**Background**

A university robotics laboratory wants one group to work on handling and another on walking, on the same robot and at the same time. It needs an electric research humanoid in two halves that run separately: an upper body that stands by itself, and a pair of legs held from above, so that they can step without balancing. The laboratory's workshop has plain machines and will build and repair the robots. Two are needed each year.

**Goals**

- Upper body: 24 driven axes in two arms, two gripping hands and a head with cameras and a scanner. Shoulders 1.4 to 1.8 m above the floor.
- Each hand carries 3 kg at full stretch. Shoulder centre to tool flange: at least 850 mm. The hands close on handles from 20 mm thick.
- Legs: 12 driven axes. Hip 60° forward, knee from straight to 100°, ankle 45° up and down.
- Arm and leg joints turn at 100°/s or more.
- The legs run for 20 minutes at full power without mains, and carry satellite positioning for later outdoor work.

**Constraints**

- Tool flange to ISO 9409-1-63-4-M6. Mains supply 230 V, 16 A.
- When power is cut, the arms stay where they are and the hands keep their grip. Each half has a stop button on it and another out of its reach.
- Neither half tips when pushed sideways with 300 N at 1.6 m.
- What holds the legs up carries three times their weight. A foot that touches down takes their whole weight on its front edge without damage.
- Each half, limbs aside, stands in a bay 2.2 m square and under 2.3 m. Together they weigh at most 350 kg and can be rolled about.

## Design

**What a stretched arm asks of its joints**

The payload matters most with the arm straight out. I estimate 11 kg for shoulder and upper arm, 5.6 for the forearm, 2.3 for the wrist and 2.2 for the hand. The shoulder then carries 9.81 × (11 × 0.15 + 5.6 × 0.59 + 2.3 × 0.86 + 2.2 × 1.04 + 3 × 1.12) = 123 N m. The same sum gives about 66 N m at the elbow and 20 N m at the wrist.

A motor of 70 × 18 mm gives 1.24 N m. Through a 100:1 strain wave gear at 80 % that makes 99 N m, which is too little for the shoulder. At 160:1 the gear itself becomes the limit, at 140 N m for the high-torque series, and the joint still turns at 131°/s. So the shoulders get 160:1. The elbow and the roll joint above it get a smaller motor: 0.5 × 160 × 0.8 = 64 N m. That is slightly short. The next size up would cure it, but its bought parts weigh about 0.65 kg more per drive and its barrel is 116 mm across instead of 106. So the forearm must become 80 mm shorter instead, which takes 9.81 × 7.5 × 0.08 = 6 N m off the elbow. Forearm and wrist get 0.23 × 120 × 0.8 = 22 N m.

**One drive, twenty times**

Seven joints in each arm and three in each hip are the same drive in three sizes. From the output it holds a crossed roller bearing, the gear, the motor on a hollow shaft, a spring-applied brake and a driver board. The brakes give 2 N m in the largest size and 1 N m in the others. Through the gears that is 320 N m at the shoulder and 160 at the elbow, more than twice the load, so a power cut leaves the arm standing.

The next link is screwed to the output bearing. In the largest size, ten M5 screws at 7 kN on a 24 mm radius hold 10 × 7,000 × 0.15 × 0.024 = 252 N m by friction, against a peak of 229. Two dowels take a hard stop.

Where the arm bends, at shoulder, elbow and wrist, the joint is a barrel: its middle ring turns and carries the next link on a tongue, while the outer two are screwed to a fork. A ball bearing in the far ring supports the output. At the elbow's full 125° the two links stand 55° apart. Fork and tongue are both bevelled to stay within 26.8° of their own axes, so they just pass.

I would like to run the cables through the joints, but the wrist gear's bore is 10 mm, and a 7 mm bus cable beside a 4 mm camera lead needs 11. They loop outside instead, each at least a tenth longer than its joints ask.

At two robots a year no mould or casting pays for the structure. Housings, barrel rings and arm tubes are turned from 6061, with the seats that must run true cut in one chucking. Rounded covers are printed in PA12, and panels are cut from sheet. Only the six fingertips, which need a rounded rubber nose, are moulded.

**Hands that hold without current**

Each of three fingers has a worm-geared servo, which cannot be driven backwards. The thumb closes between the other two fingers, so the hand wraps thin handles. At 1 N m and 55 mm each finger presses with 18 N. Three of them press 54 N onto the palm; with a friction of 0.5 on both sides that holds 54 N, against 30 N of load. A fourth servo spreads two fingers through a row of spur gears.

**Legs that hang**

A raised straight leg asks about 65 N m of the hip; the pitch drive gives 99 at 100:1. The same drive at the knee would hang its weight 460 mm below the hip. I put a motor in the upper half of the thigh instead, on a 16 × 2.5 ball screw that moves a crosshead and two links: 1.24 × 2π / 0.0025 × 0.9 = 2,800 N. At 54° the lever is 55 mm and the knee gets 153 N m. The price is at the straight end, where the lever shrinks to 13 mm and 36 N m. Holding shank and foot out level needs about 20, so this is enough for stepping in the air.

Each ankle is a gimbal ring, and two push rods behind the shank move the foot, each on a 12 × 2.5 screw with 1,130 N. Both together give 2 × 1,130 × 0.05 = 113 N m with the foot level. This keeps both motors near the knee and lets them share pitch and roll. Thigh plates, shank spine, ankle ring and sole are milled from 7075.

The legs weigh about 65 kg; with a tenth in hand I reckon with 700 N. A touchdown then puts 350 N on each front toe, at worst on its front edge. In the sole's arm that makes 350 × 0.12 = 42 N m on a section 32 × 12 mm, or 55 MPa. Hip and knee are not asked to hold this load; the slings carry the legs.

**Stands that do not tip**

The upper body and its pedestal weigh about 145 kg. On a plain 400 mm square base a push of 145 × 9.81 × 0.2 / 1.6 = 178 N would tip them. So four posts stand on outriggers with eight castors. With one arm stretched sideways the tipping edge is still 0.59 m from the centre of mass, which allows about 525 N. At 300 N I estimate that the worst castor bends its outrigger with 110 N m and that its four brackets hold 240, which is still to be tested.

The legs hang from a four-post gantry. With upright posts, 155 kg in all would tip at about 170 N. Leaning the posts 9° puts the castors 519 mm out from the middle, and the limit rises to about 420 N. Two slings, 32° from vertical, each carry 350 / 0.844 = 415 N. Both stands are slotted 6063 profile, which needs little more than a saw, a tap and plates.

**Power, wiring and service**

The upper body draws 48 V at up to 40 A from a mains unit in the pedestal. The legs carry a 15 Ah battery. Each half has its own power board, and two stop buttons in series that open its contactor. Two satellite antennas stand on the box above the pelvis.

Stators are shrunk into bare, hot housings; everything else waits until these are cold. The torso gets its covers and head first; each arm is put together with its hand, barrel by barrel, and then goes on whole. The legs go onto the pelvis, then the box on top of it, and the whole is hung last. In a barrel joint, and in a hip's yaw and roll drives, the board comes out with three screws once the cap is off. At a hip's pitch drive and in the arm's roll joints the link must come apart first.

**Against the brief**

- Axes: met, 24 and 12. The head carries a scanner and a depth camera.
- Separate halves: met in supply and stops, not in command. The pedestal computer runs both, and needs mains; the leg computer must be made able to run the legs alone.
- 3 kg at full stretch: missed so far. The shoulder meets it, 123 N m against 140; the wrist's 20 against 22 waits for a weighed hand. The elbow misses it slightly as a lasting hold, 66 N m against 64 rated (120 peak), and so does the roll joint above it when the elbow is bent. The shorter forearm brings both down to 60, but on estimated weights that is too close to 64 to count as met until an arm has been weighed. It also brings the wrist nearer the elbow, so four cables in each arm need new loops, long enough at the ends of the joints' ranges and clear of each other. These have to be worked out first.
- Reach: met, 946 mm, and 866 with the shorter forearm. Shoulder height: met, 1,595 mm.
- Handles from 20 mm: about 17 mm by layout, to be tested.
- Speed: met by rating; the slowest arm and leg joints turn at 131°/s.
- Leg ranges: met at the joints, with hip 70°, knee 0 to 110°, ankle 50° up and 60° down. But a straight leg is 955 mm long and the hips hang at 925, so it must swing about 20° to clear the floor.
- 20 minutes on battery: 15 / 40 h = 22 minutes, to be tested at that current. That is the main fuse's limit: all leg joints at rated load and full speed would ask 130 A, so the laboratory must say whether 40 A is full power.
- Satellite positioning: fitted; reception under the beams is to be tested.
- Flange: missed so far in the rim and in the pilot's depth. Bolt circle, 40 mm pilot and pin hole are met, but the rim is 90 mm across instead of 80, and the screw heads leave a tool's pilot only 4 mm of depth. The rim must be turned down to 80 at its face. A flange 18 mm thick instead of 14 would leave 8, but it moves the hand out by 4 mm. The gripper's length, the ways of its cables and the room between the two hands have to be worked out first.
- Mains: met; 1.9 kW is well inside 16 A.
- Power cut and stop buttons: met for arms and grip. Each half's second button is out of reach: one on the floor 2.1 m from the nearer shoulder, against 1.2 m to the fingertips, and one 1.4 m up a gantry post, above the feet. A safe stop of the legs is missed: knees and ankles have no brakes and sag in the slings. A shank held out level could drop on someone, so each knee screw needs the large drives' 2 N m brake, against 20 / 0.013 × 0.0025 / 2π = 0.6 N m of load. On top of the motor this brake, 80 mm across, would shut off the motor's lead from its cap. A new way for the lead, a longer screw end with flats for the brake's hub, and a driver output that opens the brake have to be worked out.
- Push of 300 N: met, about 525 and 420 N.
- Three times the legs' weight: met by the eyes' rating; the beam, its slots and the box's screwed edges still need a proof test with 2,100 N. Each sling then pulls 1,244 N, or 127 kg. At a slant M8 eyes are allowed only about 100 kg, so the beam eyes are M10 (170 kg). An M10 doesn't pass the slot, so each eye is screwed into an 18 mm plate under the beam, held by four slot nuts. The sideways pull of 668 N levers on the plate's edge, and the four nuts together are pulled with up to 1,050 + 668 × 0.0415 / 0.019 = 2,510 N.
- Touchdown: met in the sole, at 55 MPa against about 500 of yield. The ankle's drives then hold 700 × 0.179 = 125 N m, above their 113 rated but within the 247 peak, so only for a moment; how long the motors stand it has to be worked out, and the rest of the foot is to be tested.
- Size: met. The pedestal is about 1.91 m long with its castors, and the scanner reaches 2.02 m at most. The gantry is about 1.65 by 1.15 m, and 1.95 m high.
- Mass: met, about 300 kg by estimate. Both stands roll on castors.
- Plain machines: they suit the turned, milled and sawn parts; who prints the PA12 ones is to be asked.

Other weak spots: the 40 A fuse means that all joints cannot work at full power at once, so the computer shares the current out. The knee screw's support bearing lasts an estimated 300 hours at rated load and full speed. The ankle bushes have about 0.06 mm of play, and with the toes fully down the ankle's lever is only 17 mm, for 38 N m. Before release the bearing's life in a real gait must be worked out, and the laboratory asked whether the ankle's play and torque will do.

The model that follows has neither the knee brakes nor the shorter forearm nor the changed tool flange. Next come:

1. The proof test of the beam, its slots and the box's edges: it holds up the release.
2. Knee brakes: they hold it up too.
3. The leg computer's program for running the legs alone, the knee bearing's life and the questions to the laboratory: they too come before release.
4. Forearm tube, with the loops of its cables, and tool flange: they hold up only these two parts.

design.py (build123d, millimetres) builds the pieces and their assembly, and ends with product, the parts list, where each made piece names the folder of its shop programs. Its other words: bodies: what moves as one, the first standing still; joins: how the copies of a body hold; joints: a tree, each at 0 in the pose drawn; loops: pins that close a linkage; couples: gears, screws, belts and cables; cables: drawn only; order: each copy with the way it comes from, and how far; show: about six seconds of the product at work; yearly: how many are made in a year; spec: the ratings, loads, sizes and flows of such a product; drives: what moves each axis; tools: tool points with their payload. Part 1 of 6:

FILE: design.py
"""Two-part research humanoid: a 24-axis upper body on its pedestal, and 12-axis legs that hang in a gantry."""

from math import acos, atan2, copysign, cos, degrees, hypot, radians, sin, sqrt, tan
from types import SimpleNamespace

from build123d import *


# ======================================================================= SIZES

# Metric threads, clearance holes and screw heads
PITCH = {2: 0.4, 2.5: 0.45, 3: 0.5, 4: 0.7, 5: 0.8, 6: 1, 8: 1.25, 10: 1.5}
CLEAR = {2: 2.4, 2.5: 2.9, 3: 3.4, 4: 4.5, 5: 5.5, 6: 6.6, 8: 9, 10: 11}
HEAD = {2: 3.8, 2.5: 4.5, 3: 5.5, 4: 7, 5: 8.5, 6: 10, 8: 13}
HEAD_SEAT = {2: 4.4, 2.5: 5.2, 3: 6.5, 4: 8, 5: 9.5, 6: 11, 8: 15}
KEY = {2: 1.5, 2.5: 2, 3: 2.5, 4: 3, 5: 4, 6: 5, 8: 6}
BEARINGS = {"6803": (17, 26, 5), "6805": (25, 37, 7), "6202": (15, 35, 11), "7000 pair": (10, 26, 16), "ZKLN1034": (10, 34, 20)}
LEAD_IN, HOLE_LEAD_IN = 0.5, 0.3
SPIGOT_PLAY = 0.04  # comes off the spigot
PRESS, SEAL_PRESS, ROTOR_FLOAT = 0.04, 0.15, 0.2
PIN_SEAT = {3: 2.98, 4: 3.98, 5: 4.98, 6: 5.98, 8: 7.98, 10: 9.97}  # reamed for pins and rods that are pressed in
PIN_SLIP = {3: 3.02, 4: 4.02, 5: 5.02, 6: 6.02, 8: 8.02}  # and for those that the piece slips over
SEAT_R, NECK_SEAT, STUB_SEAT = 12.995, 36.99, 35.02  # M7 seats for bearings of 26 and 37; G7 for 35, which slides in


def circle(d, count, start=0):
    return [(d / 2 * cos(radians(start + 360 * k / count)), d / 2 * sin(radians(start + 360 * k / count))) for k in range(count)]


def grid(xs, ys):
    return [(x, y) for x in xs for y in ys]


def both(v):
    return (-v, v)


def turn(spot, angle):
    return (spot[0] * cos(radians(angle)) - spot[1] * sin(radians(angle)), spot[0] * sin(radians(angle)) + spot[1] * cos(radians(angle)))


def mirrored(spot):
    return [(-spot[0], spot[1]), spot]


# Rotary drives. z = 0 is the output face, and the drive lies below it. All that is inside them
TUBE_BORE, OUTPUT_MAGNET, BOSS_THICK, TUBE_FLANGE = 7, (8, 3), 3, 4
SHAFT_BORE, SHAFT_TAIL, SHAFT_END, SHAFT_FLATS, SHAFT_JOURNAL, ROTOR_SEAT, SHAFT_COLLAR = 13, 15, 16, 15.6, 17, 19, 22
SHIELD_FLANGE, SHIELD_LONG, SHIELD_HUB, SEAL_D, SEAL_WIDE, WAVE_HUB = 4, 9, 33, 23, 3, 5
WEB, REAR_ROOM, REAR_WALL = 6.5, 27.5, 7
BRAKES, BRAKE_LONG, BRAKE_HUB, BRAKE_PILOT = {64: 1, 80: 2}, 12, 7, 1  # diameter: N m, three times what the load asks of it
BOARD_D, BOARD_THICK, BOARD_SCREWS, SLEEVE_LONG, BOARD_NOTCH = 72, 1.6, circle(58, 3, 60), 5, (32, 10)
CODE_TRACK_R, CODE_DISC, READER_GAP = 12.7, 28, 2  # 1,000 lines; disc and magnet stand off the board by the gap
LEAD_CHANNEL, LEAD_CHANNEL_DEEP = 14, 12
BUS_D, BUS_PLUG_R, BUS_LANES = 7, 26, grid([0], both(7.5))  # 2 x 1.5 mm2 and a CAN pair, on XT30 (2+2) plugs of 13.5 x 5.7
HEAVY_BUS_D = 8  # 2 x 2.5 mm2 and a CAN pair, on XT60 and XH plugs
PORT, PORT_AT, PORT_ANGLE, GROMMET_DEEP = (31, 9, 3.5), 6, 135, (2.5, 8)  # the window that the plugs pass: width, height, corner
OUTPUT_LAND, CUP_LAND, OUTPUT_PILOT, OUTPUT_DOWEL = 4, 6, 3, 12
SINK_X, SINK_Y, SINK_THICK, SINK_AIR = (15.5, 28), 15.5, 2.5, 0.5  # the heat bridge's tongue, between the board's switches and the brake
SINK_NOTCH = (23, 8)  # round the pins of the motor's socket, and its lead
SINK_FOOT, SINK_PLAY, SINK_EAR, SINK_SCREW_ANGLE = 6, 0.3, 8, 38
GAP_PAD, SWITCH_HIGH, SWITCH_EDGE = SLEEVE_LONG - SINK_AIR - SINK_THICK, 1, 22
FLAT_DEEP, SPIGOT_LONG, SPIGOT_WALL, SPIGOT_SCREW_AT, LINK_WALL, RADIAL_SINK = 2.5, 12, 6, 7, 5, 0.3
CAP_THICK, CAP_LAND, BEVEL_LAND, TONGUE_PILOT, TONGUE_DOWEL = 4, 1.8, 20, 10, 12


def drive_size(n, **given):
    """cup: the reducer's length from the flexspline's face to the circular spline's back; its wave generator is solid, without a coupling.
    Boss, lip, spline and their holes are those of the stock cup sets CSF-17, -20 and -25-2A."""
    s = SimpleNamespace(n=n, r=given["od"] / 2, **given)
    s.nose = s.gear + 5
    s.pilot = min(s.bore, SHAFT_END)
    s.z_boss = -s.inner_long - BOSS_THICK
    s.z_clamp = s.z_boss - TUBE_FLANGE
    s.z_shield = -s.inner_long - s.cup
    s.z_spline = s.z_shield + s.spline
    s.z_stator = s.z_shield - SHIELD_LONG - 0.5
    s.z_web = s.z_stator - s.stator_long - 1
    s.z_brake = s.z_web - WEB
    s.z_bearing = s.z_brake + ROTOR_FLOAT
    s.z_board = s.z_brake - BRAKE_LONG - SLEEVE_LONG
    s.z_rear = s.z_brake - REAR_ROOM
    s.z_middle = s.z_rear + s.half  # the middle of a barrel
    s.z_step = s.z_middle - s.ring - 0.5
    s.z_flange = s.z_rear + 45.5
    s.z_gear_screws = -1 - s.gear_m
    s.floor = OUTPUT_LAND + s.out_m + 0.5
    s.flat = s.r - FLAT_DEEP
    s.room = s.od - 2 * REAR_WALL
    s.lead_r = max(s.stator / 2 + 3 * s.tail, s.brake / 2 + s.tail)  # the motor's lead passes the brake here
    s.gear_screws = circle(s.gear_pcd, 12, 15)
    s.boss_screws = circle(s.boss_pcd, s.boss_places)
    s.boss_pins = circle(s.pin_pcd, 2, 180 / s.boss_places)
    s.out_screws = [spot for spot in circle(s.out_pcd, s.out_places, 90) if abs(spot[0]) > 1]  # none on the y axis, where the ring of a hip's cross stands
    s.out_dowels = circle(s.out_pcd, 2, 90)
    s.flange_screws = circle((s.od + s.nose) / 2, 6, 30)
    s.brake_screws = circle(s.brake - 6, 3, 75)
    s.sink_screws = [turn(((s.brake + SINK_FOOT) / 2, 0), a) for a in both(SINK_SCREW_ANGLE)]
    s.cap_screws = circle(s.od - 8, 3, 90)
    s.foot_screws = grid([s.ring + s.foot_m], both(s.foot_y))  # the fork's foot on the housing takes the drive's torque
    s.ring_screws = grid([-s.ring - 6.5], both(2 * s.link_m))
    s.tongue_screws = grid(both(s.ring / 2), both(s.ring / 2 - 1))
    s.tongue_dowels = mirrored((s.ring - 4.5, 0))
    return s


S25 = drive_size(25, od=116, gear=85, gear_pcd=75, gear_m=4, gear_screw=55, inner=62, inner_long=12, bearing=18.5, cup=34, spline=10, spline_d=85, lip=(67, 3),
                 boss=40, bore=20, boss_pcd=30, boss_places=8, boss_m=6, boss_screw=16, pin_pcd=34, pin=(4, 10), tube=12,
                 out_pcd=48, out_places=12, out_m=5, out_thread=10, out_dowel=6, stator=69, stator_long=30, shrink=0.09, rotor=40, tail=3.5, brake=80,
                 half=69, ring=20, link_m=5, foot=52, foot_m=8, foot_y=16, fork_d=96, fork_at=74, tongue_m=6, tongue_d=106, tongue_at=80, spigot_screws=12,
                 grams=(480, 420, 260, 85))
S20 = drive_size(20, od=106, gear=70, gear_pcd=62, gear_m=3, gear_screw=45, inner=50, inner_long=9, bearing=16.5, cup=29, spline=7.5, spline_d=70, lip=(54, 3),
                 boss=32, bore=16, boss_pcd=24, boss_places=8, boss_m=5, boss_screw=14, pin_pcd=27, pin=(3, 8), tube=12,
                 out_pcd=38, out_places=12, out_m=4, out_thread=8, out_dowel=5, stator=50, stator_long=24, shrink=0.08, rotor=30, tail=3, brake=64,
                 half=62, ring=20, link_m=5, foot=48, foot_m=6, foot_y=15, fork_d=106, fork_at=106, tongue_m=5, tongue_d=90, tongue_at=92, spigot_screws=8,
                 grams=(290, 280, 105, 35))
S17 = drive_size(17, od=90, gear=62, gear_pcd=54, gear_m=3, gear_screw=45, inner=44, inner_long=9, bearing=16.5, cup=26.5, spline=6.5, spline_d=60, lip=(48, 2.5),
                 boss=27.2, bore=10, boss_pcd=19, boss_places=6, boss_m=5, boss_screw=14, pin_pcd=21.5, pin=(3, 8), tube=10,
                 out_pcd=32, out_places=10, out_m=4, out_thread=8, out_dowel=5, stator=38, stator_long=22, shrink=0.07, rotor=24, tail=2, brake=64,
                 half=59, ring=16, link_m=4, foot=40, foot_m=5, foot_y=14, fork_d=90, fork_at=80, tongue_m=4, tongue_d=90, tongue_at=73, spigot_screws=8,
                 grams=(220, 150, 65, 15))

# Arms
SHOULDER_X, SHOULDER_Z, UPPER_ARM, FOREARM = 270, 1595, 325, 420
HUB_LONG = 24
SHOULDER_FACE = SHOULDER_X - S25.fork_at - HUB_LONG
UPPER_CUP = UPPER_ARM - S20.fork_at - (S25.tongue_at + SPIGOT_LONG - S20.z_rear)
FOREARM_CUP = FOREARM - S17.fork_at - (S20.tongue_at + SPIGOT_LONG - S17.z_rear)
TOOL_FLANGE, TOOL_PILOT, TOOL_SCREWS, TOOL_PIN, TOOL_PIN_AT = 14, 40, circle(63, 4), 6.01, circle(63, 1, 45)  # ISO 9409-1-63-4-M6, with its pin hole 6 H7
TIE_HOLES, TIE_HOLE_ANGLE = both(10), 75  # spare threads in a wrist's middle ring
TIE_WIDE, TIE_THICK, TIE_ON_HOUSING, TIE_ON_TUBE, CAMERA_LEAD = 4.8, 1.2, 26, 20, 4  # a tie's distance from the nearer seam
TIED = {S20.od: (BUS_D, CAMERA_LEAD), S17.od: (CAMERA_LEAD,)}  # the cables under a tie, by the link's diameter
ARM_POSE = {"left": (-104, 66, -87, 97, -110, -78, 137), "right": (90, 62, 99, 106, -63, 87, -137)}

# Grippers. z = 0 is the outer face of the wrist sensor; the thumb lies along +x
SENSOR_D, WRIST_SENSOR, FOOT_SENSOR = 80, 20, 24
GRIPPER_SCREWS = grid(both(27.3), both(15.75))
GRIPPER_X, GRIPPER_Y, GRIPPER_R, GRIPPER_LONG, GRIPPER_FLOOR, SHELL = 36, 45, 16, 94, 6, 3
PALM_Y, PALM_THICK, PALM_BOSS, PALM_SCREWS, FLARE = 53, 8, (20, 7.5), grid(both(27), both(35)), (58, 74)
GEAR_TEETH, GEAR_WIDE, IDLER_PIN, IDLER_SINK = 24, 6, 6, 1  # module 1, four in a row
GEAR_PHASE, SERVO_Y, SWIVEL_Y = 90 / GEAR_TEETH, GEAR_TEETH / 2, 3 * GEAR_TEETH / 2  # the fingers stand so far apart that the thumb closes between them
SWIVEL_D, SWIVEL_HIGH, THUMB_X, KNUCKLE_HUB, CROSS_PIN, CROSS_PIN_Z = 10, 14, 12, 17, (3, 16), 10.5
SERVO = SimpleNamespace(x=14.25, y0=-35.25, y1=11.25, deep=34, horn=2, horn_d=20.5, horn_m=2, horn_screws=circle(16, 4, 45), screws=grid(both(11), (8, -32)),
                        rated=0.8, peak=4.1)
SPREAD_FACE = GRIPPER_LONG - PALM_BOSS[1] - 0.5 - GEAR_WIDE
FINGER_AXIS, PROXIMAL, DISTAL, TIP_LONG, FINGER_HALF = (39.5, 17), 54, 26, 36, 14
CURL, PROXIMAL_BODY, PROXIMAL_HALF, PROXIMAL_R = 125, (15, 42), 10.5, 4
DISTAL_BOSS, DISTAL_ROOT, DISTAL_HALF, DISTAL_R = 21, 13, 9.5, 5
BONE, BONE_HALF, BONE_THICK, BONE_FILLET = 28, 8, (8, 5), 3.5  # the blade inside a fingertip
FINGER_SERVO_Y, FINGER_HORN_Y, KNUCKLE_Y, CHEEK_Y, SPLIT_Y = -13, 13, -17.5, 16.5, -5
FINGER_SERVO_SCREWS, FINGER_HORN_SCREWS = [(13, 11), (13, 23)], circle(12, 4, 45)
KNUCKLE_PIN, DISTAL_PIN, COUPLER_THICK, COUPLER_HOLE, HINGE_PIN, HINGE_SINK = (-3.2, 3.2), (-5, -5), 1.5, 3.05, 4, 1.3
COUPLER = hypot(PROXIMAL + DISTAL_PIN[0] - KNUCKLE_PIN[0], DISTAL_PIN[1] - KNUCKLE_PIN[1])
CAMERA_SCREWS, GRIPPER_LEADS, GRIPPER_CONVERTER = [(0, 18), (0, 76)], [(-23, 17), (-23, 36)], (0, -33, GRIPPER_FLOOR)
THUMB_LEAD = (23, 78)
PALM_CAMERA, PALM_CAMERA_AT, PALM_GROOVE = (10, 28), (-3, 8), (8, 4, 3.5)  # diameter and length; its lead's groove: y, width, depth
FINGER_PAD, PROXIMAL_PAD_AT, PALM_PAD = (18, 12, 2), 31.5, 16
FINGER_POSE = {"left": (22, 2, 2), "right": (10, 4, 4)}  # thumb, first and second finger

# Pedestal
CASTOR_HIGH, BASE_TOP, POST_AT, POST_TOP, DECK_THICK = 70, 150, 160, 995, 25
BASE_RAIL_Y, LONG_RAIL_X, BASE_X, BASE_Y = 180, 340, 735, 940
DECK_TOP, DECK_HALF, CABLE_WELL = POST_TOP + DECK_THICK, POST_AT + 40, 120
DECK_POST_SCREWS, DECK_RAIL_SCREWS = grid(both(POST_AT + 20), both(POST_AT + 20)), grid(both(POST_AT - 20), both(60))
PLATE_THICK, SHELF_SCREWS = 5, grid(both(95), both(BASE_RAIL_Y))
TOWER, COMPUTER = (216, 420, 430), (140, 200, 90)

# Torso
DISC_D, DISC_THICK, DISC_CHAMFER, DISC_BORE, DISC_SCREWS = 400, 32, 16, 170, circle(344, 16, 11.25)
WAIST_Z, COVER_Z, EAVES_Z, FRAME_TOP, COLLAR_Z = DECK_TOP + DISC_THICK, DECK_TOP + DISC_THICK + 26, 1628, 1654, 1686
FRAME_X, FRAME_THICK, FRAME_Y = SHOULDER_FACE + S25.z_flange, 10, 132
FRAME_MID = FRAME_X + FRAME_THICK / 2
FRAME_FOOT_SCREWS, NECK_PLATE_SCREWS = (-110, 0, 110), grid(both(FRAME_MID), both(42))
COVER_SHEET, COVER_FLANGE, WAIST_HALF, CHEST_HALF = 2, 32, 164, 182
COVER_HIGH = EAVES_Z - COVER_Z
TAPER = degrees(atan2(CHEST_HALF - WAIST_HALF, COVER_HIGH))
COVER_SCREWS, SIDE_SCREWS, SIDE_SCREW_IN = (22, 272, 522), range(55, 406, 50), 21
TORSO_STOP, ARM_LEAD_HOLE, COVER_HOLE, HEAD_LEAD_HOLE = 422, (140, 422), 25, 84  # behind
TRAY_Z, TRAY_THICK, TRAY_SCREWS = (1130, 1470), 8, (1150, 1300, 1450)
NECK_PLATE_THICK, NECK_PLATE_Y, ROOF_SCREWS, COLLAR_SCREWS = 8, 50, grid(both(72), both(28)), both(11)
HEAD_CONVERTER, HEAD_CONVERTER_AT, HEAD_CONVERTER_SCREWS = (126, 52, 20), (0, 510), grid(both(57), both(20))  # behind the chest
ROOF = [(EAVES_Z, 184, 134, 6), (EAVES_Z + 6, 184, 131, 10), (1653, 180, 58, 14), (COLLAR_Z - 6, 66, 56, 40),
        (COLLAR_Z, 52, 52, 48)]  # z, half width, half depth, corner

# Power board, contactor and converter of each half, on a tray
POWER_BOARD, POWER_SCREWS, STANDOFF, MAIN_FUSE = (170, 110), grid(both(79), both(49)), 8, (-31, -40)
OUTLETS, OUTLET_PITCH, HEAVY_OUTLETS = 10, 14, (2, 9)
POWER_PLUGS = {"supply": (-48, -36), "contactor": (-14, -36), "coil": (10, -44), "resistor": (30, -42), "converter": (48, -42), "stop": (64, -30),
               "remote stop": (64, -40), "data": (0, 47), **{k + 1: (OUTLET_PITCH * (k - (OUTLETS - 1) / 2), 26) for k in range(OUTLETS)}}
TRAY_BOARD, TRAY_CONTACTOR, TRAY_CONVERTER, TRAY_RESISTOR, EARS = (0, 105), (-48, -50), (48, -50), (0, -135), 36
UNITS = {"Contactor": (56, 56, 60, 26), "Converter": (58, 66, 24, 3), "Braking resistor": (60, 36, 22, 2)}  # width, depth, height, corner

# Neck and head. The head's sizes count from its tilt axis
NECK_D, NECK_FOOT, NECK_TOP, NECK_FLOOR, PAN_HORN_Z, TILT_Z = 90, 1664, 1735, 1670, 1651, 1775
PAN_SCREWS, POST_X, POST_SCREWS = grid(both(28), (-4, 28)), (-30, -22), grid([-28], both(11))
TILT_SERVO = SimpleNamespace(x=16.75, y0=-44.75, y1=13.75, deep=44, horn=2.5, horn_d=26, horn_m=2.5, horn_screws=circle(22, 4, 45),
                             screws=grid(both(13.5), (10.5, -32)), rated=2.1, peak=10.6)
HEAD_ROWS = [  # y, half width above and below, z from and to, corner above and below
    (-169, 80, 78, 0, 54, 22, 16), (-163, 90, 88, -9, 61, 30, 22), (-148, 100, 96, -14, 69, 38, 26), (-124, 107, 97, -16, 83, 44, 26),
    (-94, 109, 94, -16, 92, 44, 26),
    (-54, 110, 88, -15, 93, 34, 26), (-14, 110, 82, -12, 93, 24, 26), (18, 102, 74, -4, 90, 24, 26), (40, 78, 60, 10, 76, 24, 22)]
HEAD_SEAM, HEAD_TOP, HEAD_DECK, CAMERA_Y, CAMERA_Z, WINDOW = -6, 96, 88, -137, 28, (100, 30)
LIDAR_Y, LIDAR_BASE_D, LIDAR_BASE_HIGH, LIDAR_PLUG_ANGLE = -62, 100, 46, 25
LIDAR_LEAD = turn((54, 0), LIDAR_PLUG_ANGLE)
LIDAR_SCREWS, LIDAR_BASE_SCREWS, HEAD_BACK_SCREWS = circle(93, 4, 45), circle(64, 4, 45), [(-36, 60), (36, 60)]
HEAD_PAN, HEAD_TILT = -4, 20

# Gantry
GANTRY = Location((-2094, 351, 0), (0, 0, 11))
GANTRY_X, GANTRY_Y, BEAM_Z, LEAN, POST_FOOT = 735, 255, 1840, 9, 90
GANTRY_POST = (BEAM_Z - 40 - POST_FOOT) / cos(radians(LEAN))
SIDE_RAILS, CROSS_BEAM_Y, BRACE_LEAN, STRAP_SPAN = {"Upper side rail": 1220, "Middle side rail": 570, "Lower side rail": 155}, 135, 30, 46
BRACE = (BEAM_Z - 40 - SIDE_RAILS["Upper side rail"] - 20) / cos(radians(BRACE_LEAN))
CASTOR_LEG, SLING_LONG, SLING_THICK, EYE_HIGH, EYE_R, EYE_WIRE = 45, 210, 2, 23.5, 17.5, 10

# Pelvis and box. z = 0 is the hips' height
HANGING_YAW, HANGING_LEAN = 15, 6
HANGING = Location((-8, -98, 925), (0, 0, HANGING_YAW)) * Rot(HANGING_LEAN, 0, 0)
HIP_X, THIGH, SHANK = 150, 460, 395
LEG_POSE = {"left": (6, 39, 54, 22), "right": (0, 32, 42, 8)}  # hip roll, hip pitch, knee and ankle
YAW_FACE = 110
PELVIS_X, PELVIS_Y, PELVIS_Z, PELVIS_WALL, PELVIS_HOLE, PELVIS_WAYS = 272, 85, (113, 235), 6, 14, 198
PELVIS_PLATE = (YAW_FACE - S25.z_flange - 12, YAW_FACE - S25.z_flange)
PELVIS_EDGE_SCREWS, PELVIS_END_SCREWS = (-262, -66, 66, 262), both(55)
TOP_RAIL_D, TOP_RAIL_X, TOP_RAIL_Y, TOP_RAIL_BEND = 12, 260, (-93, 75), 36  # round the front and the ends of the pelvis
TOP_RAIL_SCREWS = grid(both(TOP_RAIL_X), (-40, 60))
DRIVER_X, DRIVER_Z, DRIVER_HIGH, DRIVER_SCREWS, GUARD_X, GUARD_SCREWS = (-208, -130, 130, 208), 176, 26, [(0, -34), (0, 34)], 169, [(0, -47), (0, 47)]
COLUMNS, COLUMN_D, COLUMN_HIGH = grid(both(185), both(70)), 30, 72
BOX_X, BOX_Y, BOX_HIGH, BOX_PLATE, BOX_SIDE, BOX_PANEL = 212, (-125, 85), 305, 8, 10, 3
BOX_Z = PELVIS_Z[1] + COLUMN_HIGH
BOX_SIDE_SCREWS, PANEL_SCREWS_X, PANEL_SCREWS_Z = (-95, -20, 55), (-160, -80, 0, 80, 160), (50, 152.5, 255)
EYES, ANTENNAS, ANTENNA_SCREWS = mirrored((189, -50)), mirrored((84, -40)), [(0, -20), (0, 20)]
BATTERY, BATTERY_AT, BATTERY_SCREWS = (240, 90, 120), (0, -68), grid(both(129), both(30))
RECEIVER, RECEIVER_AT, RECEIVER_SCREWS = (112, 72, 16), (0, 214), grid(both(50), both(30))  # behind the front panel
BOX_COMPUTER = (150, 110, 50)
BOX_CONTROLS = {"Charging socket": (-172, 90), "Data socket": (-172, 135), "Stop button": (0, 90), "Main switch": (172, 90)}

# Hip: a yoke turns about z, carries the roll drive behind, and holds a cross with the pitch drive
YOKE_X, YOKE_THICK, YOKE_SCREWS, YOKE_DOWELS = 45, 12, (-36, -12, 12, 36), both(24)
CROSS_HALF, CROSS_PLATE, CROSS_SCREWS, BRIDGE_X, BRIDGE_SCREWS = 60, 10, both(36), -62, both(12)
CROSS_DOWELS, CROSS_DOWEL = {"ring": (0, 15), "bridge": (BRIDGE_X, 0)}, 16
ROLL_FACE, STUB_GAP, STUB_COLLAR, STUB_D = CROSS_HALF + CROSS_PLATE, 3, 1, 15
STUB_LONG = STUB_COLLAR + BEARINGS["6202"][2]
PITCH_FACE = -CROSS_PLATE / 2 - S25.z_flange
YOKE_BACK = ROLL_FACE - S25.z_flange - YOKE_THICK
HIP_CAP_D, HIP_CAP_SCREWS = 68, circle(46, 3, 90)

# Thigh: the hip is at z = 0, the front is -y
THIGH_X, THIGH_PLATE = PITCH_FACE, 10
KNEE_SCREW_Y, KNEE_MOUNT, KNEE_STOP = -40, (-238, -220), (-392, -380)
KNEE_RODS, ROD_D, BUSH_D, BUSH_LONG = [(-28, -18), (28, -18)], 10, 14, 16
KNEE_MOUNT_SCREWS, KNEE_STOP_SCREWS, THIGH_COVER_SCREWS = (-54, -22, 10), (-3, 9), [(-58, -204), (-53, -330)]
KNEE_MOUNT_DOWELS, KNEE_ROD_LONG, BUFFER = (-38, -6), 162, (16, 2)
CROSSHEAD_X, CROSSHEAD_THICK, LINK_PIN, LINK_PIN_SEAT = 47, 20, 10, 10
KNEE_LINK, KNEE_LINK_THICK, KNEE_LEVER, KNEE_LEVER_ANGLE = 130, 9, 55, 68
KNEE_ENCODER, ANKLE_ENCODER = 22, 12  # half the distance of their screws
CLAMP_BORE, CLAMP_THICK, CLAMP_AT = 19, 1.5, 20

# Shank: the knee is at z = 0
SPINE_X, SPINE_Y, SPINE_TOP, ANKLE_TONGUE, CHEEK_SCREWS, CHEEK_DOWELS = 57, 12, -32, 22, (-46, -68, -90), (-57, -79)
ANKLE_SCREW, ANKLE_MOUNT, MOUNT_FOOT_TOP = (30, 42), (-133, -119), -98
ANKLE_MOUNT_SCREWS, MOUNT_FOOT_SCREWS, ANKLE_MOUNT_DOWELS = grid((-48, 0, 48), [-126]), grid((-48, 0, 48), [-105]), mirrored((15, -126))
RAIL_X, RAIL_Z, RAIL_SCREWS, RAIL = 21, (-300, -140), (-280, -220, -160), (15, 13)  # profile rail, size 15, on y = 0
RAIL_BLOCK, RAIL_BLOCK_SCREWS, CARRIAGE_FOOT = (34, 24, 64), grid(both(13), both(13)), 5  # width, height, length
CARRIAGE_THICK, CARRIAGE_X, CARRIAGE_PIN_Y, HEEL_PIN, PUSH_ROD, BALL_HALF, ROD_END = 14, 54, 56, (72, 50), 172, 10, 36
CLEVIS_HALF, CLEVIS_PIN, SHIN_SCREWS = BALL_HALF + 0.05, 30, [(0, -50), (0, -322)]

# Screw motors: z = 0 is the face that they stand on. Inside
KNEE_MOTOR = SimpleNamespace(name="Knee", size=S25, parts=("Knee stator", "Knee rotor"), od=79, screw=16, lead=2.5, long=165, nut=(32.5, 28),
                             nose=(26, 1.5, 12), screws=circle(56, 4, 45), bearing="ZKLN1034", shoulder=28, pilot=44)
ANKLE_MOTOR = SimpleNamespace(name="Ankle", size=S20, parts=("Stator 20", "Rotor 20"), od=59.5, screw=12, lead=2.5, long=170, nut=(25.5, 22),
                              nose=(20, 1, 10), screws=circle(46, 4, 45), bearing="7000 pair", shoulder=22, pilot=34)
MOTOR_HIGH, MOTOR_LID, THRUST, STATOR_AT, HUB_TOP, JOURNAL, HUB_SEAT = 60, 12, 16, 20, 50, 10, 9
MOTOR_CLOCK, MOTOR_GLAND = 45, 6.5
LOCK_RING, LOCK_NOSE, LOCK_PITCH, LOCK_SLOT = 5.5, 1.5, 1, (4, 1.5)
for m in (KNEE_MOTOR, ANKLE_MOTOR):
    _, m.seat, wide = BEARINGS[m.bearing]
    m.ring, m.z_bearing = m.seat + 2, THRUST - wide  # the lock ring's thread, and the face that it clamps
    m.z_pilot = m.z_bearing - LOCK_RING - 0.5

# Ankle and foot: the ankle's centre is at z = 0
RING_R, RING_BORE, RING_HALF, RING_FLAT, ANKLE_PIN = 63, 50, 11, 61, 10
ANKLE_BUSH_BORE, ANKLE_BUSH_D, ANKLE_BUSH_LONG = 10.1, 12, 12  # pressing closes the bore by 0.03, which leaves 0.06 of play on an m6 pin
FOOT_YOKE_Z, FOOT_POST, FOOT_SCREWS = (-42, -30), 12, circle(63, 4, 45)
SOLE_TOP, SOLE_THICK, TOE_THICK, PAD_THICK = FOOT_YOKE_Z[0] - FOOT_SENSOR, 12, 16, 6
TOES, TOE, TOE_SCREWS = grid(both(84), (-150, 72)), (42, 58), [(0, -9), (0, 9)]


# ======================================================================= FEATURES

TOP = (Align.CENTER, Align.CENTER, Align.MAX)
FOOT = (Align.CENTER, Align.CENTER, Align.MIN)


def broken(outline, size):
    """An outline of (r, z) with a chamfer at each square outside corner; a third number is that corner's own chamfer."""
    points = [Vector(p[0], p[1]) for p in outline]
    way = sum(a.cross(b).Z for a, b in zip(points, points[1:] + points[:1]))
    out = []
    for k, (p, given) in enumerate(zip(points, outline)):
        back, on = points[k - 1] - p, points[(k + 1) % len(points)] - p
        square = abs(back.dot(on)) < 1e-9 and on.cross(back).Z * way > 0 and p.X > 0
        c = given[2] if len(given) > 2 else min(size, 0.3 * back.length, 0.3 * on.length) * square
        out += [p + back.normalized() * c, p + on.normalized() * c] if c else [p]
    return [(p.X, p.Y) for p in out]


def turned(outline, lead_in=LEAD_IN, mode=Mode.ADD):
    with BuildSketch(Plane.XZ) as section:
        Polygon(*broken(outline, lead_in), align=None)
    revolve(section.sketch, Axis.Z, mode=mode)


def sleeve(bore, d, z0, z1, lead_in=0.3):
    turned([(bore / 2, z0), (d / 2, z0), (d / 2, z1), (bore / 2, z1)], lead_in)


def block(xs, ys, zs, mode=Mode.ADD):
    with Locations((sum(xs) / 2, sum(ys) / 2, sum(zs) / 2)):
        Box(abs(xs[1] - xs[0]), abs(ys[1] - ys[0]), abs(zs[1] - zs[0]), mode=mode)


def across(axis, at):
    """The plane across an axis; its sketch coordinates are (y, z) for X, (x, z) for Y and (x, y) for Z."""
    return {"X": Plane.YZ.offset(at), "Y": Plane.XZ.offset(-at), "Z": Plane.XY.offset(at)}[axis]


def rounded(plane, corners):
    """The sketch of an outline; a third number rounds that corner."""
    with BuildSketch(plane) as outline:
        Polygon(*[c[:2] for c in corners], align=None)
        for c in corners:
            if len(c) > 2 and c[2]:
                fillet(outline.vertices().sort_by_distance((*c[:2], 0))[0], c[2])
    return outline.sketch


def prism(axis, span, corners, mode=Mode.ADD):
    """An outline drawn along an axis over a span."""
    extrude(rounded(across(axis, span[0]), corners), span[1] - span[0], dir=[float(a == axis) for a in "XYZ"], mode=mode)


def oblong(us, vs, r=0):
    return [(us[0], vs[0], r), (us[1], vs[0], r), (us[1], vs[1], r), (us[0], vs[1], r)]


def on(face, at, spots=((0, 0),)):
    """Places on a face that looks along "+X", "-Z" and so on; spots are in the other two coordinates, in their order."""
    k, sign = "XYZ".index(face[1]), 1 if face[0] == "+" else -1
    turn = [(0, 90 * sign, 0), (-90 * sign, 0, 0), (90 - 90 * sign, 0, 0)][k]
    return [Location((*spot[:k], at, *spot[k:]), turn) for spot in spots]


def radial(r, z, angles):
    return [Rot(0, 0, a) * Location((r, 0, z), (0, 90, 0)) for a in angles]


def sunk(places, depth):
    return [p * Pos(0, 0, -depth) for p in places]


def drilled(places, d, depth):
    with Locations(*places):
        Cylinder(d / 2, depth, align=TOP, mode=Mode.SUBTRACT)


def bosses(places, d, high):
    with Locations(*places):
        Cylinder(d / 2, high, align=FOOT)


def tapped(places, m, depth):
    """A blind thread, with its core hole three pitches deeper."""
    drilled(places, m, depth)
    drilled(places, m - PITCH[m], depth + 3 * PITCH[m])


def reamed(places, d, depth):
    """A reamed or bored hole, with a lead-in at its mouth."""
    drilled(places, d, depth)
    with Locations(*places):
        Cone(d / 2, d / 2 + HOLE_LEAD_IN, HOLE_LEAD_IN, align=TOP, mode=Mode.SUBTRACT)


def counterbored(places, m, sink, depth):
    drilled(places, HEAD_SEAT[m], sink)
    drilled(places, CLEAR[m], depth)


def countersunk(places, m, sink, depth):
    """For an ISO 10642 head that lies sink below the face."""
    r = 1.12 * m + sink
    with Locations(*places), Locations(Rot(0, 0, 90)):
        Cone(CLEAR[m] / 2, r, r - CLEAR[m] / 2, align=TOP, mode=Mode.SUBTRACT)
        Cylinder(CLEAR[m] / 2, depth, align=TOP, mode=Mode.SUBTRACT)


# ======================================================================= STANDARD PARTS


def hex_socket(key, top, depth):
    with BuildSketch(Plane.XY.offset(top)) as socket:
        RegularPolygon(key / 2, 6, major_radius=False)
    extrude(socket.sketch, -depth, mode=Mode.SUBTRACT)


def make_cap_screw(m, length):
    with BuildPart() as p:
        turned([(0, -length), (m / 2, -length), (m / 2, 0), (HEAD[m] / 2, 0), (HEAD[m] / 2, m), (0, m)], 0)
        hex_socket(KEY[m], m, 0.55 * m)
    return p.part


def make_button_screw(m, length):
    with BuildPart() as p:
        turned([(0, -length), (m / 2, -length), (m / 2, 0), (0.95 * m, 0), (0.95 * m, 0.15 * m), (0.45 * m, 0.55 * m), (0, 0.55 * m)], 0)
        hex_socket(0.62 * m, 0.55 * m, 0.33 * m)
    return p.part


def make_countersunk_screw(m, length):
    with BuildPart() as p:
        turned([(0, -length), (m / 2, -length), (m / 2, -0.62 * m), (1.12 * m, 0), (0, 0)], 0)
        hex_socket(0.62 * m, 0, 0.4 * m)
    return p.part


def make_tapping_screw(d, length):
    with BuildPart() as p:
        turned([(0, -length), (0.1 * d, -length), (d / 2, 0.8 * d - length), (d / 2, 0), (0.95 * d, 0), (0.95 * d, 0.48 * d), (0.62 * d, 0.83 * d),
                (0, 0.83 * d)], 0)
    return p.part


def make_bearing_ring(number, inner):
    bore, d, wide = BEARINGS[number]
    parting = bore + 0.32 * (d - bore)
    with BuildPart() as p:
        sleeve(bore, parting, 0, wide) if inner else sleeve(parting + 0.1, d, 0, wide)
    return p.part


# ======================================================================= ROTARY DRIVES


def spigot_angles(count):
    return [360 * (k + 0.5) / count for k in range(count)]


def port(s):
    return radial(s.r, s.z_rear + PORT_AT, [PORT_ANGLE])[0]


def lead_channel(s):
    """From inside the stator's seat to beyond the brake's rim."""
    return s.stator / 2 - 4, s.lead_r + 3


def foot_end(s):
    return s.z_middle - s.fork_d / 2 - 0.5


def housing_rear(s, kind):
    return s.z_rear - SPIGOT_LONG * (kind == "roll")


def drive_housing(s, kind, spigot_screws=0):
    """A barrel housing is screwed to a fork, a roll housing sits on a tongue's spigot, a flange housing is bolted to a plate."""
    rear, step = housing_rear(s, kind), s.z_step if kind == "barrel" else s.z_flange
    ledge, mouth, pilot = s.z_shield - SHIELD_FLANGE, -s.inner_long, s.z_brake - BRAKE_PILOT
    wider = [(s.spline_d / 2, s.z_spline - 0.5), (s.gear / 2, s.z_spline - 0.5)] if s.gear > s.spline_d else []
    with BuildPart() as p:  # the rear bearing's seat is open to the back, where the brake closes it
        turned([(s.gear / 2, mouth), (s.nose / 2, mouth), (s.nose / 2, step), (s.r, step), (s.r, rear), (s.room / 2, rear), (s.room / 2, pilot),
                (s.brake / 2, pilot), (s.brake / 2, s.z_brake), (SEAT_R, s.z_brake), (SEAT_R, s.z_web), (s.stator / 2 - 1.5, s.z_web),
                (s.stator / 2 - 1.5, s.z_web + 1), (s.stator / 2, s.z_web + 1), (s.stator / 2, ledge), (s.spline_d / 2, ledge), *wider])
        tapped(on("+Z", ledge, s.gear_screws), s.gear_m, ledge - s.z_gear_screws + s.gear_screw + 1.5)
        tapped(on("-Z", s.z_brake, s.brake_screws), 3, 7)
        tapped(on("-Z", pilot, s.sink_screws), 2.5, 5)
        with BuildSketch(Plane.XY.offset(pilot)) as channel, Locations((sum(lead_channel(s)) / 2, 0)):
            SlotOverall(lead_channel(s)[1] - lead_channel(s)[0], LEAD_CHANNEL)
        extrude(channel.sketch, BRAKE_PILOT + LEAD_CHANNEL_DEEP, mode=Mode.SUBTRACT)
        extrude(rounded(Plane(port(s)), oblong(both(PORT[1] / 2), both(PORT[0] / 2), PORT[2])), -REAR_WALL - 4, mode=Mode.SUBTRACT)
        if kind == "roll":
            countersunk(radial(s.r, rear + SPIGOT_SCREW_AT, spigot_angles(spigot_screws)), 4, RADIAL_SINK, REAR_WALL + 1)
        else:
            tapped(on("-Z", rear, s.cap_screws), 2.5, 7)
        if kind == "barrel":
            block((-s.r, -s.foot), both(s.r), (foot_end(s), step), Mode.SUBTRACT)
            tapped(on("-X", -s.foot, [(y, s.z_middle - z) for z, y in s.foot_screws]), s.foot_m, 2 * s.foot_m + 1)
        if kind == "flange":
            tapped(on("+Z", step, s.flange_screws), 5, 9.5)
    return p.part


def rotor_shaft(s):
    """Behind the rear bearing, two flats drive the brake's hub; the tail takes the code disc."""
    front, rear, collar, tail = s.z_spline + WAVE_HUB - SEAL_WIDE - 0.5, s.z_board + 5.5, s.z_stator - 1, s.z_brake - BRAKE_HUB
    shoulder = s.z_bearing + BEARINGS["6803"][2]
    with BuildPart() as p:
        turned([(SHAFT_BORE / 2, front), (SHAFT_END / 2, front), (SHAFT_END / 2, s.z_shield + 0.5), (SHAFT_JOURNAL / 2, s.z_shield + 0.5),
                (SHAFT_JOURNAL / 2, s.z_shield - SHIELD_LONG), (ROTOR_SEAT / 2, s.z_shield - SHIELD_LONG), (ROTOR_SEAT / 2, collar), (SHAFT_COLLAR / 2, collar),
                (SHAFT_COLLAR / 2, collar - 2), (ROTOR_SEAT / 2, collar - 2), (ROTOR_SEAT / 2, shoulder), (SHAFT_JOURNAL / 2, shoulder),
                (SHAFT_JOURNAL / 2, tail), (SHAFT_TAIL / 2, tail), (SHAFT_TAIL / 2, rear), (SHAFT_BORE / 2, rear)], 0.3)
        for side in both(1):
            block((side * SHAFT_FLATS / 2, side * SHAFT_JOURNAL), both(SHAFT_JOURNAL), (tail, s.z_brake - 0.5), Mode.SUBTRACT)
    return p.part


def gear_spacer(s):
    """Between the output bearing and the circular spline, round the flexspline's cup."""
    with BuildPart() as p:
        sleeve(s.lip[0] + 0.1, s.gear - SPIGOT_PLAY, s.z_spline, -s.bearing, LEAD_IN)
        drilled(on("+Z", -s.bearing, s.gear_screws), CLEAR[s.gear_m], -s.bearing - s.z_spline)
    return p.part


def end_shield(s):
    z = s.z_shield
    with BuildPart() as p:
        turned([(9.5, z), (s.spline_d / 2 - SPIGOT_PLAY / 2, z), (s.spline_d / 2 - SPIGOT_PLAY / 2, z - SHIELD_FLANGE), (SHIELD_HUB / 2, z - SHIELD_FLANGE),
                (SHIELD_HUB / 2, z - SHIELD_LONG), (SEAT_R, z - SHIELD_LONG),
                (SEAT_R, z - 1 - SEAL_WIDE), (SEAL_D / 2, z - 1 - SEAL_WIDE), (SEAL_D / 2, z - 1), (9.5, z - 1)])
        drilled(on("+Z", z, s.gear_screws), CLEAR[s.gear_m], SHIELD_FLANGE)
    return p.part


def encoder_tube(s):
    """Its flange is the flexspline's clamp ring, its pilot centres the link, and its far end holds the output encoder's magnet."""
    rear, rim, fit, pilot = s.z_board + READER_GAP, s.boss / 2, (s.bore + PRESS) / 2, (s.pilot - SPIGOT_PLAY) / 2
    pocket, floor = OUTPUT_MAGNET[0] / 2 + 0.05, rear + OUTPUT_MAGNET[1]
    shoulder = [(pilot, -1), (fit, -1)] if s.bore > s.pilot else [(pilot, -1, 0), (fit, -1.5, 0)]
    with BuildPart() as p:
        turned([(TUBE_BORE / 2, OUTPUT_PILOT), (pilot, OUTPUT_PILOT), *shoulder, (fit, s.z_boss), (rim, s.z_boss), (rim, s.z_clamp),
                (s.tube / 2, s.z_clamp), (s.tube / 2, rear), (pocket, rear), (pocket, floor), (TUBE_BORE / 2, floor, 0)], 0.3)
        drilled(on("+Z", s.z_boss, s.boss_screws), CLEAR[s.boss_m], TUBE_FLANGE)
    return p.part


def sink_notch(high):
    prism("Z", (0, high), oblong((SINK_NOTCH[0], BOARD_D), both(SINK_NOTCH[1]), 2.5), Mode.SUBTRACT)


def heat_bridge(s):
    """Leads the switches' heat past the brake into the housing. z = 0 is the floor that its feet stand on, either side of the motor's lead."""
    inner, outer = s.brake / 2 + SINK_PLAY, s.brake / 2 + SINK_FOOT - SINK_PLAY
    under, ear = BRAKE_LONG - BRAKE_PILOT + SINK_AIR, SINK_SCREW_ANGLE + 7
    with BuildPart() as p:
        with BuildSketch() as feet:
            Circle(outer)
            Circle(inner, mode=Mode.SUBTRACT)
            Polygon((0, 0), *(turn((2 * outer, 0), a) for a in both(ear)), align=None, mode=Mode.INTERSECT)
        extrude(feet.sketch, under)
        with BuildSketch(Plane.XY.offset(under)) as tongue:
            Circle(outer)
            split(bisect_by=Plane.YZ.offset(SINK_X[0]))
        extrude(tongue.sketch, SINK_THICK)
        for side in both(1):
            block((0, outer), (side * SINK_Y, side * outer), (SINK_EAR, under + SINK_THICK), Mode.SUBTRACT)
        sink_notch(under + SINK_THICK)
        drilled(on("+Z", SINK_EAR, s.sink_screws), CLEAR[2.5], SINK_EAR)
    return p.part


def make_gap_pad():
    """As it lies: squeezed onto the board's copper, with the switches sunk into it. z = 0 is the board."""
    with BuildPart() as p:
        block(SINK_X, both(SINK_Y - 1), (0, GAP_PAD))
        block((SINK_X[0], SWITCH_EDGE), both(SINK_Y), (0, SWITCH_HIGH), Mode.SUBTRACT)
        sink_notch(GAP_PAD)
    return p.part


def make_driver_board():
    with BuildPart() as p:
        Cylinder(BOARD_D / 2, BOARD_THICK, align=FOOT)
        block((BOARD_NOTCH[0], BOARD_D), both(BOARD_NOTCH[1] / 2), (0, BOARD_THICK), Mode.SUBTRACT)  # the motor's and the brake's leads come round here
        drilled(on("+Z", BOARD_THICK, BOARD_SCREWS), 3.2, BOARD_THICK)
    return p.part


def output_threads(s):
    """The inner ring's threads, for the link and for the flexspline: places, size, depth."""
    return [(on("+Z", 0, s.out_screws), s.out_m, s.inner_long), (on("-Z", -s.inner_long, s.boss_screws), s.boss_m, s.inner_long)]


def make_output_bearing_inner(s):
    r, mid = s.inner / 2, 2.5 - s.inner_long
    with BuildPart() as p:
        turned([(s.bore / 2, 0), (r, 0), (r, mid + 2), (r + 2, mid), (r, mid - 2), (r, -s.inner_long), (s.bore / 2, -s.inner_long)], 0.3)
        for holes in output_threads(s):
            drilled(*holes)
        drilled(on("+Z", 0, s.out_dowels), PIN_SEAT[s.out_dowel], OUTPUT_DOWEL / 2)
        drilled(on("-Z", -s.inner_long, s.boss_pins), PIN_SEAT[s.pin[0]], s.pin[1] - BOSS_THICK + 0.2)
    return p.part


def make_output_bearing_outer(s):
    r, mid = s.inner / 2 + 0.05, 2.5 - s.inner_long
    with BuildPart() as p:
        turned([(r, -1), (s.gear / 2 - 0.01, -1), (s.gear / 2 - 0.01, -s.bearing), (r + 1, -s.bearing), (r + 1, -s.inner_long), (r, -s.inner_long),
                (r, mid - 2), (r + 2, mid), (r, mid + 2)], 0.3)
        counterbored(on("+Z", -1, s.gear_screws), s.gear_m, s.gear_m, s.bearing)
    return p.part


def make_circular_spline(s):
    with BuildPart() as p:
        sleeve(s.inner + 0.1, s.spline_d - 0.02, s.z_shield, s.z_spline)
        sleeve(s.inner + 0.1, s.lip[0], s.z_shield, s.z_spline + s.lip[1])
        drilled(on("+Z", s.z_spline, s.gear_screws), CLEAR[s.gear_m], s.spline)
    return p.part


def make_flexspline(s):
    r, z, boss = s.inner / 2, -s.inner_long, s.boss / 2
    with BuildPart() as p:
        turned([(s.bore / 2 + 0.03, z), (boss, z), (boss, z - 0.6), (r, z - 0.6), (r, s.z_shield + 0.5), (r - 0.6, s.z_shield + 0.5), (r - 0.6, z - 1.2),
                (boss, z - 1.2), (boss, s.z_boss), (s.bore / 2 + 0.03, s.z_boss, 0.3)], 0)
        drilled(on("+Z", z, s.boss_screws), CLEAR[s.boss_m], BOSS_THICK)
        drilled(on("+Z", z, s.boss_pins), PIN_SLIP[s.pin[0]], BOSS_THICK)
    return p.part


def make_wave_generator(s):
    """Its hub takes the seal that runs on the encoder tube."""
    bore, cam = SHAFT_END / 2 - PRESS / 2, s.inner / 2 - 0.65
    with BuildPart() as p:
        turned([(bore, s.z_shield + 0.5), (cam, s.z_shield + 0.5), (cam, s.z_spline - 0.5), (12, s.z_spline - 0.5), (12, s.z_spline + WAVE_HUB),
                (bore, s.z_spline + WAVE_HUB)], 0.3)
    return p.part


def make_stator(s):
    """Shrunk into a housing at 150 degrees; half of the fit is left when the motor is hot."""
    with BuildPart() as p:
        sleeve(s.rotor + 0.8, s.stator + s.shrink, s.z_web + 1, s.z_stator, 0.5)
    return p.part


def make_rotor(s):
    with BuildPart() as p:
        sleeve(ROTOR_SEAT + 0.04, s.rotor, s.z_web + 4, s.z_stator - 3)
    return p.part


def make_brake(s):
    r = s.brake / 2 - SPIGOT_PLAY / 2
    with BuildPart() as p:
        turned([(12, 0), (r, 0), (r, -BRAKE_LONG), (12, -BRAKE_LONG), (12, -4.2), (22.5, -4.2), (22.5, -1.8), (12, -1.8)], 0)
        drilled(on("+Z", 0, s.brake_screws), CLEAR[3], BRAKE_LONG)
        drilled(on("-Z", -BRAKE_LONG, BOARD_SCREWS), 3, 7)
    return p.part


def make_brake_disc():
    """Its hub slides on the shaft's flats."""
    with BuildPart() as p:
        turned([(0, -1), (11, -1), (11, -2), (22, -2), (22, -4), (11, -4), (11, 0.2 - BRAKE_HUB), (0, 0.2 - BRAKE_HUB)], 0)
        with BuildSketch() as bore:
            Circle(SHAFT_JOURNAL / 2 + 0.03)
            Rectangle(SHAFT_FLATS + 0.06, 2 * SHAFT_JOURNAL, mode=Mode.INTERSECT)
        extrude(bore.sketch, -BRAKE_HUB, mode=Mode.SUBTRACT)
    return p.part


def make_motor_encoder_ring():
    """A reflective code disc, whose face is z = 0; its hub is pushed by hand onto the rotor shaft's tail, up to the shoulder."""
    bore, long = SHAFT_TAIL / 2 - 0.01, BRAKE_LONG + SLEEVE_LONG - BRAKE_HUB - READER_GAP
    with BuildPart() as p:
        turned([(bore, 0), (CODE_DISC / 2, 0), (CODE_DISC / 2, 1.5), (9, 1.5), (9, long), (bore, long)], 0.3)
    return p.part


def make_grommet():
    """Slit, so that it goes on behind the plugs; squeezed into the window, it grips the bus cables and takes their pull."""
    wide, high, r = PORT
    with BuildPart() as p:
        prism("Z", (-GROMMET_DEEP[1], -GROMMET_DEEP[0]), oblong(both(high / 2 + SEAL_PRESS), both(wide / 2 + SEAL_PRESS), r + SEAL_PRESS))
        drilled(on("+Z", 0, BUS_LANES), BUS_D, GROMMET_DEEP[1])
        for _, y in BUS_LANES:
            block((0, high), (y - 0.2, y + 0.2), (-GROMMET_DEEP[1], 0), Mode.SUBTRACT)
    return p.part


def make_panel_grommet(hole, panel):
    """Its head lies on z = 0, and its lip springs out behind the panel."""
    r, bore = hole / 2, hole / 2 - 1.25
    with BuildPart() as p:
        turned([(bore, 2), (r + 2.5, 2), (r + 2.5, 0), (r, 0), (r, -panel), (r + 0.7, -panel), (r - 0.5, -panel - 2.5), (bore, -panel - 2.5)], 0)
    return p.part


def make_ring(bore, d, long):
    """Seals, encoder rings and bushes."""
    with BuildPart() as p:
        sleeve(bore, d, 0, long)
    return p.part


# ======================================================================= ARMS


def output_floor(s, top):
    """The part of an outline that takes the drive's pilot, from the bore's upper end."""
    return [(s.pilot / 2, top, 0), (s.pilot / 2, 0)]


def output_holes(s, places, thick, land=OUTPUT_LAND):
    """For the screws and both dowels of a drive's output; places looks away from the drive."""
    screws, dowels = ([places[0] * Pos(*spot) for spot in spots] for spots in (s.out_screws, s.out_dowels))
    counterbored(screws, s.out_m, thick - land, thick) if thick > land else drilled(screws, CLEAR[s.out_m], thick)
    drilled(dowels, PIN_SLIP[s.out_dowel], thick)


def output_ring(s):
    """The middle ring of a barrel: a bell that reaches back over the drive's nose."""
    lo, hi, bore = s.z_middle - s.ring, s.z_middle + s.ring, s.nose / 2 + 0.5
    with BuildPart() as p:
        turned([(0, s.floor + 6), (0, OUTPUT_PILOT + 1), *output_floor(s, OUTPUT_PILOT + 1), (bore, 0), (bore, lo), (s.r, lo), (s.r, hi), (bore + 2.5, hi),
                (bore + 2.5, s.floor), (9.25, s.floor), (9.25, s.floor + 1), (8.5, s.floor + 1), (8.5, s.floor + 6)])
        output_holes(s, on("+Z", s.floor), s.floor)
        block((s.flat, s.r), both(s.r), (lo, hi), Mode.SUBTRACT)
        drilled(on("+X", s.flat, [(y, s.z_middle + z) for z, y in s.tongue_screws]), s.tongue_m, s.flat - bore + 3)
        reamed(on("+X", s.flat, [(0, s.z_middle)]), TONGUE_PILOT, s.flat - bore + 1)
        reamed(on("+X", s.flat, [(y, s.z_middle + z) for z, y in s.tongue_dowels]), PIN_SEAT[s.link_m], TONGUE_DOWEL / 2)
        if s is S17:
            tapped([place for z in TIE_HOLES for place in radial(s.r, s.z_middle + z, both(TIE_HOLE_ANGLE))], 5, 6)
    return p.part


def end_ring(s):
    lo, hi, bore, web = s.z_middle + s.ring + 0.5, s.z_middle + s.half, s.nose / 2 + 3.5, s.floor + 1
    with BuildPart() as p:
        turned([(bore, lo), (s.r, lo), (s.r, hi), (SEAL_D / 2, hi), (SEAL_D / 2, web + 5), (SEAT_R, web + 5), (SEAT_R, web), (bore, web)])
        block((-s.r, -s.flat), both(s.r), (lo, hi), Mode.SUBTRACT)
        drilled(on("-X", -s.flat, [(y, s.z_middle - z) for z, y in s.ring_screws]), s.link_m, s.flat - bore + 3)
        tapped(on("+Z", hi, s.cap_screws), 2.5, 7)
    return p.part


def drive_cap(s):
    with BuildPart() as p:
        turned([(0, 1.5), (s.room / 2, 1.5), (s.room / 2, 0), (s.r, 0), (s.r, CAP_THICK, 1), (0, CAP_THICK)], 0)
        fillet(p.edges().group_by(Axis.Z)[-1], 1)
        counterbored(on("+Z", CAP_THICK, s.cap_screws), 2.5, CAP_THICK - CAP_LAND, CAP_THICK)
    return p.part

def bevels(d, land, z0, z1):
    """Both flanks are cut back, so that fork and tongue pass each other."""
    for side in (1, -1):
        slope = (d / 2 - land) / (z1 - z0)
        prism("X", both(d), [(side * (land - 5 * slope), z0 - 5), (side * (d / 2 + slope), z1 + 1), (side * (d / 2 + slope), z0 - 5)], Mode.SUBTRACT)


def fork(s):
    """z runs from the barrel's axis back along the link; x lies along the barrel, toward its housing."""
    r, spigot, end = s.fork_d / 2, s.fork_d / 2 - LINK_WALL - SPIGOT_PLAY / 2, s.fork_at + SPIGOT_LONG
    bore = s.fork_d / 2 - LINK_WALL - SPIGOT_WALL
    with BuildPart() as p:
        turned([(6, s.foot), (r, s.foot), (r, s.fork_at), (spigot, s.fork_at), (spigot, end), (bore, end), (bore, s.fork_at - 3), (14, s.r + 7), (6, s.r + 7)])
        block(both(s.ring + 0.5), both(r), (s.foot, s.r + 1), Mode.SUBTRACT)
        block((-r, 0), both(r), (s.foot, s.flat), Mode.SUBTRACT)
        bevels(s.fork_d, round(sqrt(s.r**2 - s.foot**2)), s.foot, s.fork_at - 1)
        for m, _, z, spots in fork_screws(s):
            counterbored(on("+Z", end, spots), m, end - z, end - s.foot)
        drilled(radial(spigot, s.fork_at + SPIGOT_SCREW_AT, spigot_angles(s.spigot_screws)), 4, SPIGOT_WALL + 1)
    return p.part


def fork_screws(s):
    """Into the housing and into the end ring: thread, length, the height of the heads' seat, places."""
    long = {5: 20, 6: 25, 8: 30}[s.foot_m]
    return [(s.foot_m, long, s.foot + long - 2 * s.foot_m + 1, s.foot_screws), (s.link_m, 4 * s.link_m - 4, s.flat + {4: 7, 5: 9.5}[s.link_m], s.ring_screws)]


def tongue(s):
    """z runs from the barrel's axis out along the next link; x lies along the barrel."""
    r, spigot, end = s.tongue_d / 2, s.tongue_d / 2 - REAR_WALL - SPIGOT_PLAY / 2, s.tongue_at + SPIGOT_LONG
    bore, pilot = s.tongue_d / 2 - REAR_WALL - SPIGOT_WALL, TONGUE_PILOT / 2 - SPIGOT_PLAY / 2
    with BuildPart() as p:
        turned([(0, s.flat - 3), (pilot, s.flat - 3), (pilot, s.flat), (s.ring - 0.5, s.flat), (s.ring - 0.5, s.r + 1), (r, s.r + 1), (r, s.tongue_at),
                (spigot, s.tongue_at), (spigot, end), (bore, end),
                (bore, s.tongue_at - 2), (s.ring - 1, tongue_screw_seat(s) + 2), (s.ring - 1, tongue_screw_seat(s)), (0, tongue_screw_seat(s))])
        bevels(s.tongue_d, BEVEL_LAND, s.r + 1, s.tongue_at - 3)
        drilled(on("+Z", tongue_screw_seat(s), s.tongue_screws), CLEAR[s.tongue_m], tongue_screw_seat(s) - s.flat)
        reamed(on("-Z", s.flat, s.tongue_dowels), PIN_SLIP[s.link_m], tongue_screw_seat(s) - s.flat)
        drilled(radial(spigot, s.tongue_at + SPIGOT_SCREW_AT, spigot_angles(s.spigot_screws)), 4, SPIGOT_WALL + 1)
    return p.part


def tongue_screw_seat(s):
    return s.flat + {4: 9, 5: 11, 6: 10}[s.tongue_m]


def link_cup(s, long, skirt=True):
    """Bolted to a roll drive's output: its skirt hides the drive's nose, its tube takes the next fork."""
    r, recess = s.fork_d / 2, s.out_pcd / 2 + 5.5
    under = [(r - 3, 0), (r - 3, s.z_flange + 0.5), (r, s.z_flange + 0.5)] if skirt else [(r, 0)]
    with BuildPart() as p:
        turned([*output_floor(s, CUP_LAND), *under, (r, long), (r - LINK_WALL, long), (r - LINK_WALL, s.floor - 0.5), (recess, s.floor - 0.5),
                (recess, CUP_LAND)])
        output_holes(s, on("+Z", CUP_LAND), CUP_LAND, CUP_LAND)
        countersunk(radial(r, long - SPIGOT_SCREW_AT, spigot_angles(s.spigot_screws)), 4, RADIAL_SINK, LINK_WALL + 1)
    return p.part


def make_tool_flange():
    s = S17
    with BuildPart() as p:
        turned([*output_floor(s, CUP_LAND), (s.r - 3, 0), (s.r - 3, s.z_flange + 0.5), (s.r, s.z_flange + 0.5), (s.r, TOOL_FLANGE, 1.5),
                (TOOL_PILOT / 2, TOOL_FLANGE), (TOOL_PILOT / 2, CUP_LAND)])
        output_holes(s, on("+Z", CUP_LAND), CUP_LAND, CUP_LAND)
        drilled(on("+Z", TOOL_FLANGE, TOOL_SCREWS), 6, TOOL_FLANGE)
        drilled(on("+Z", TOOL_FLANGE, TOOL_PIN_AT), TOOL_PIN, TOOL_FLANGE)
    return p.part


def make_shoulder_hub():
    return link_cup(S25, HUB_LONG, skirt=False)


def make_upper_arm_tube():
    return link_cup(S20, UPPER_CUP)


def make_forearm_tube():
    return link_cup(S17, FOREARM_CUP)


def make_barrel_housing_25():
    return drive_housing(S25, "barrel")


def make_barrel_housing_20():
    return drive_housing(S20, "barrel")


def make_barrel_housing_17():
    return drive_housing(S17, "barrel")


def make_flange_housing_25():
    return drive_housing(S25, "flange")


def make_roll_housing_20():
    return drive_housing(S20, "roll", S25.spigot_screws)


def make_roll_housing_17():
    return drive_housing(S17, "roll", S20.spigot_screws)


def make_rotor_shaft_25():
    return rotor_shaft(S25)


def make_rotor_shaft_20():
    return rotor_shaft(S20)


def make_rotor_shaft_17():
    return rotor_shaft(S17)


def make_gear_spacer_25():
    return gear_spacer(S25)


def make_gear_spacer_20():
    return gear_spacer(S20)


def make_gear_spacer_17():
    return gear_spacer(S17)


def make_end_shield_25():
    return end_shield(S25)


def make_end_shield_20():
    return end_shield(S20)


def make_end_shield_17():
    return end_shield(S17)


def make_encoder_tube_25():
    return encoder_tube(S25)


def make_encoder_tube_20():
    return encoder_tube(S20)


def make_encoder_tube_17():
    return encoder_tube(S17)


def make_heat_bridge_80():
    return heat_bridge(S25)


def make_heat_bridge_64():
    return heat_bridge(S20)


def make_output_ring_25():
    return output_ring(S25)


def make_output_ring_20():
    return output_ring(S20)


def make_output_ring_17():
    return output_ring(S17)
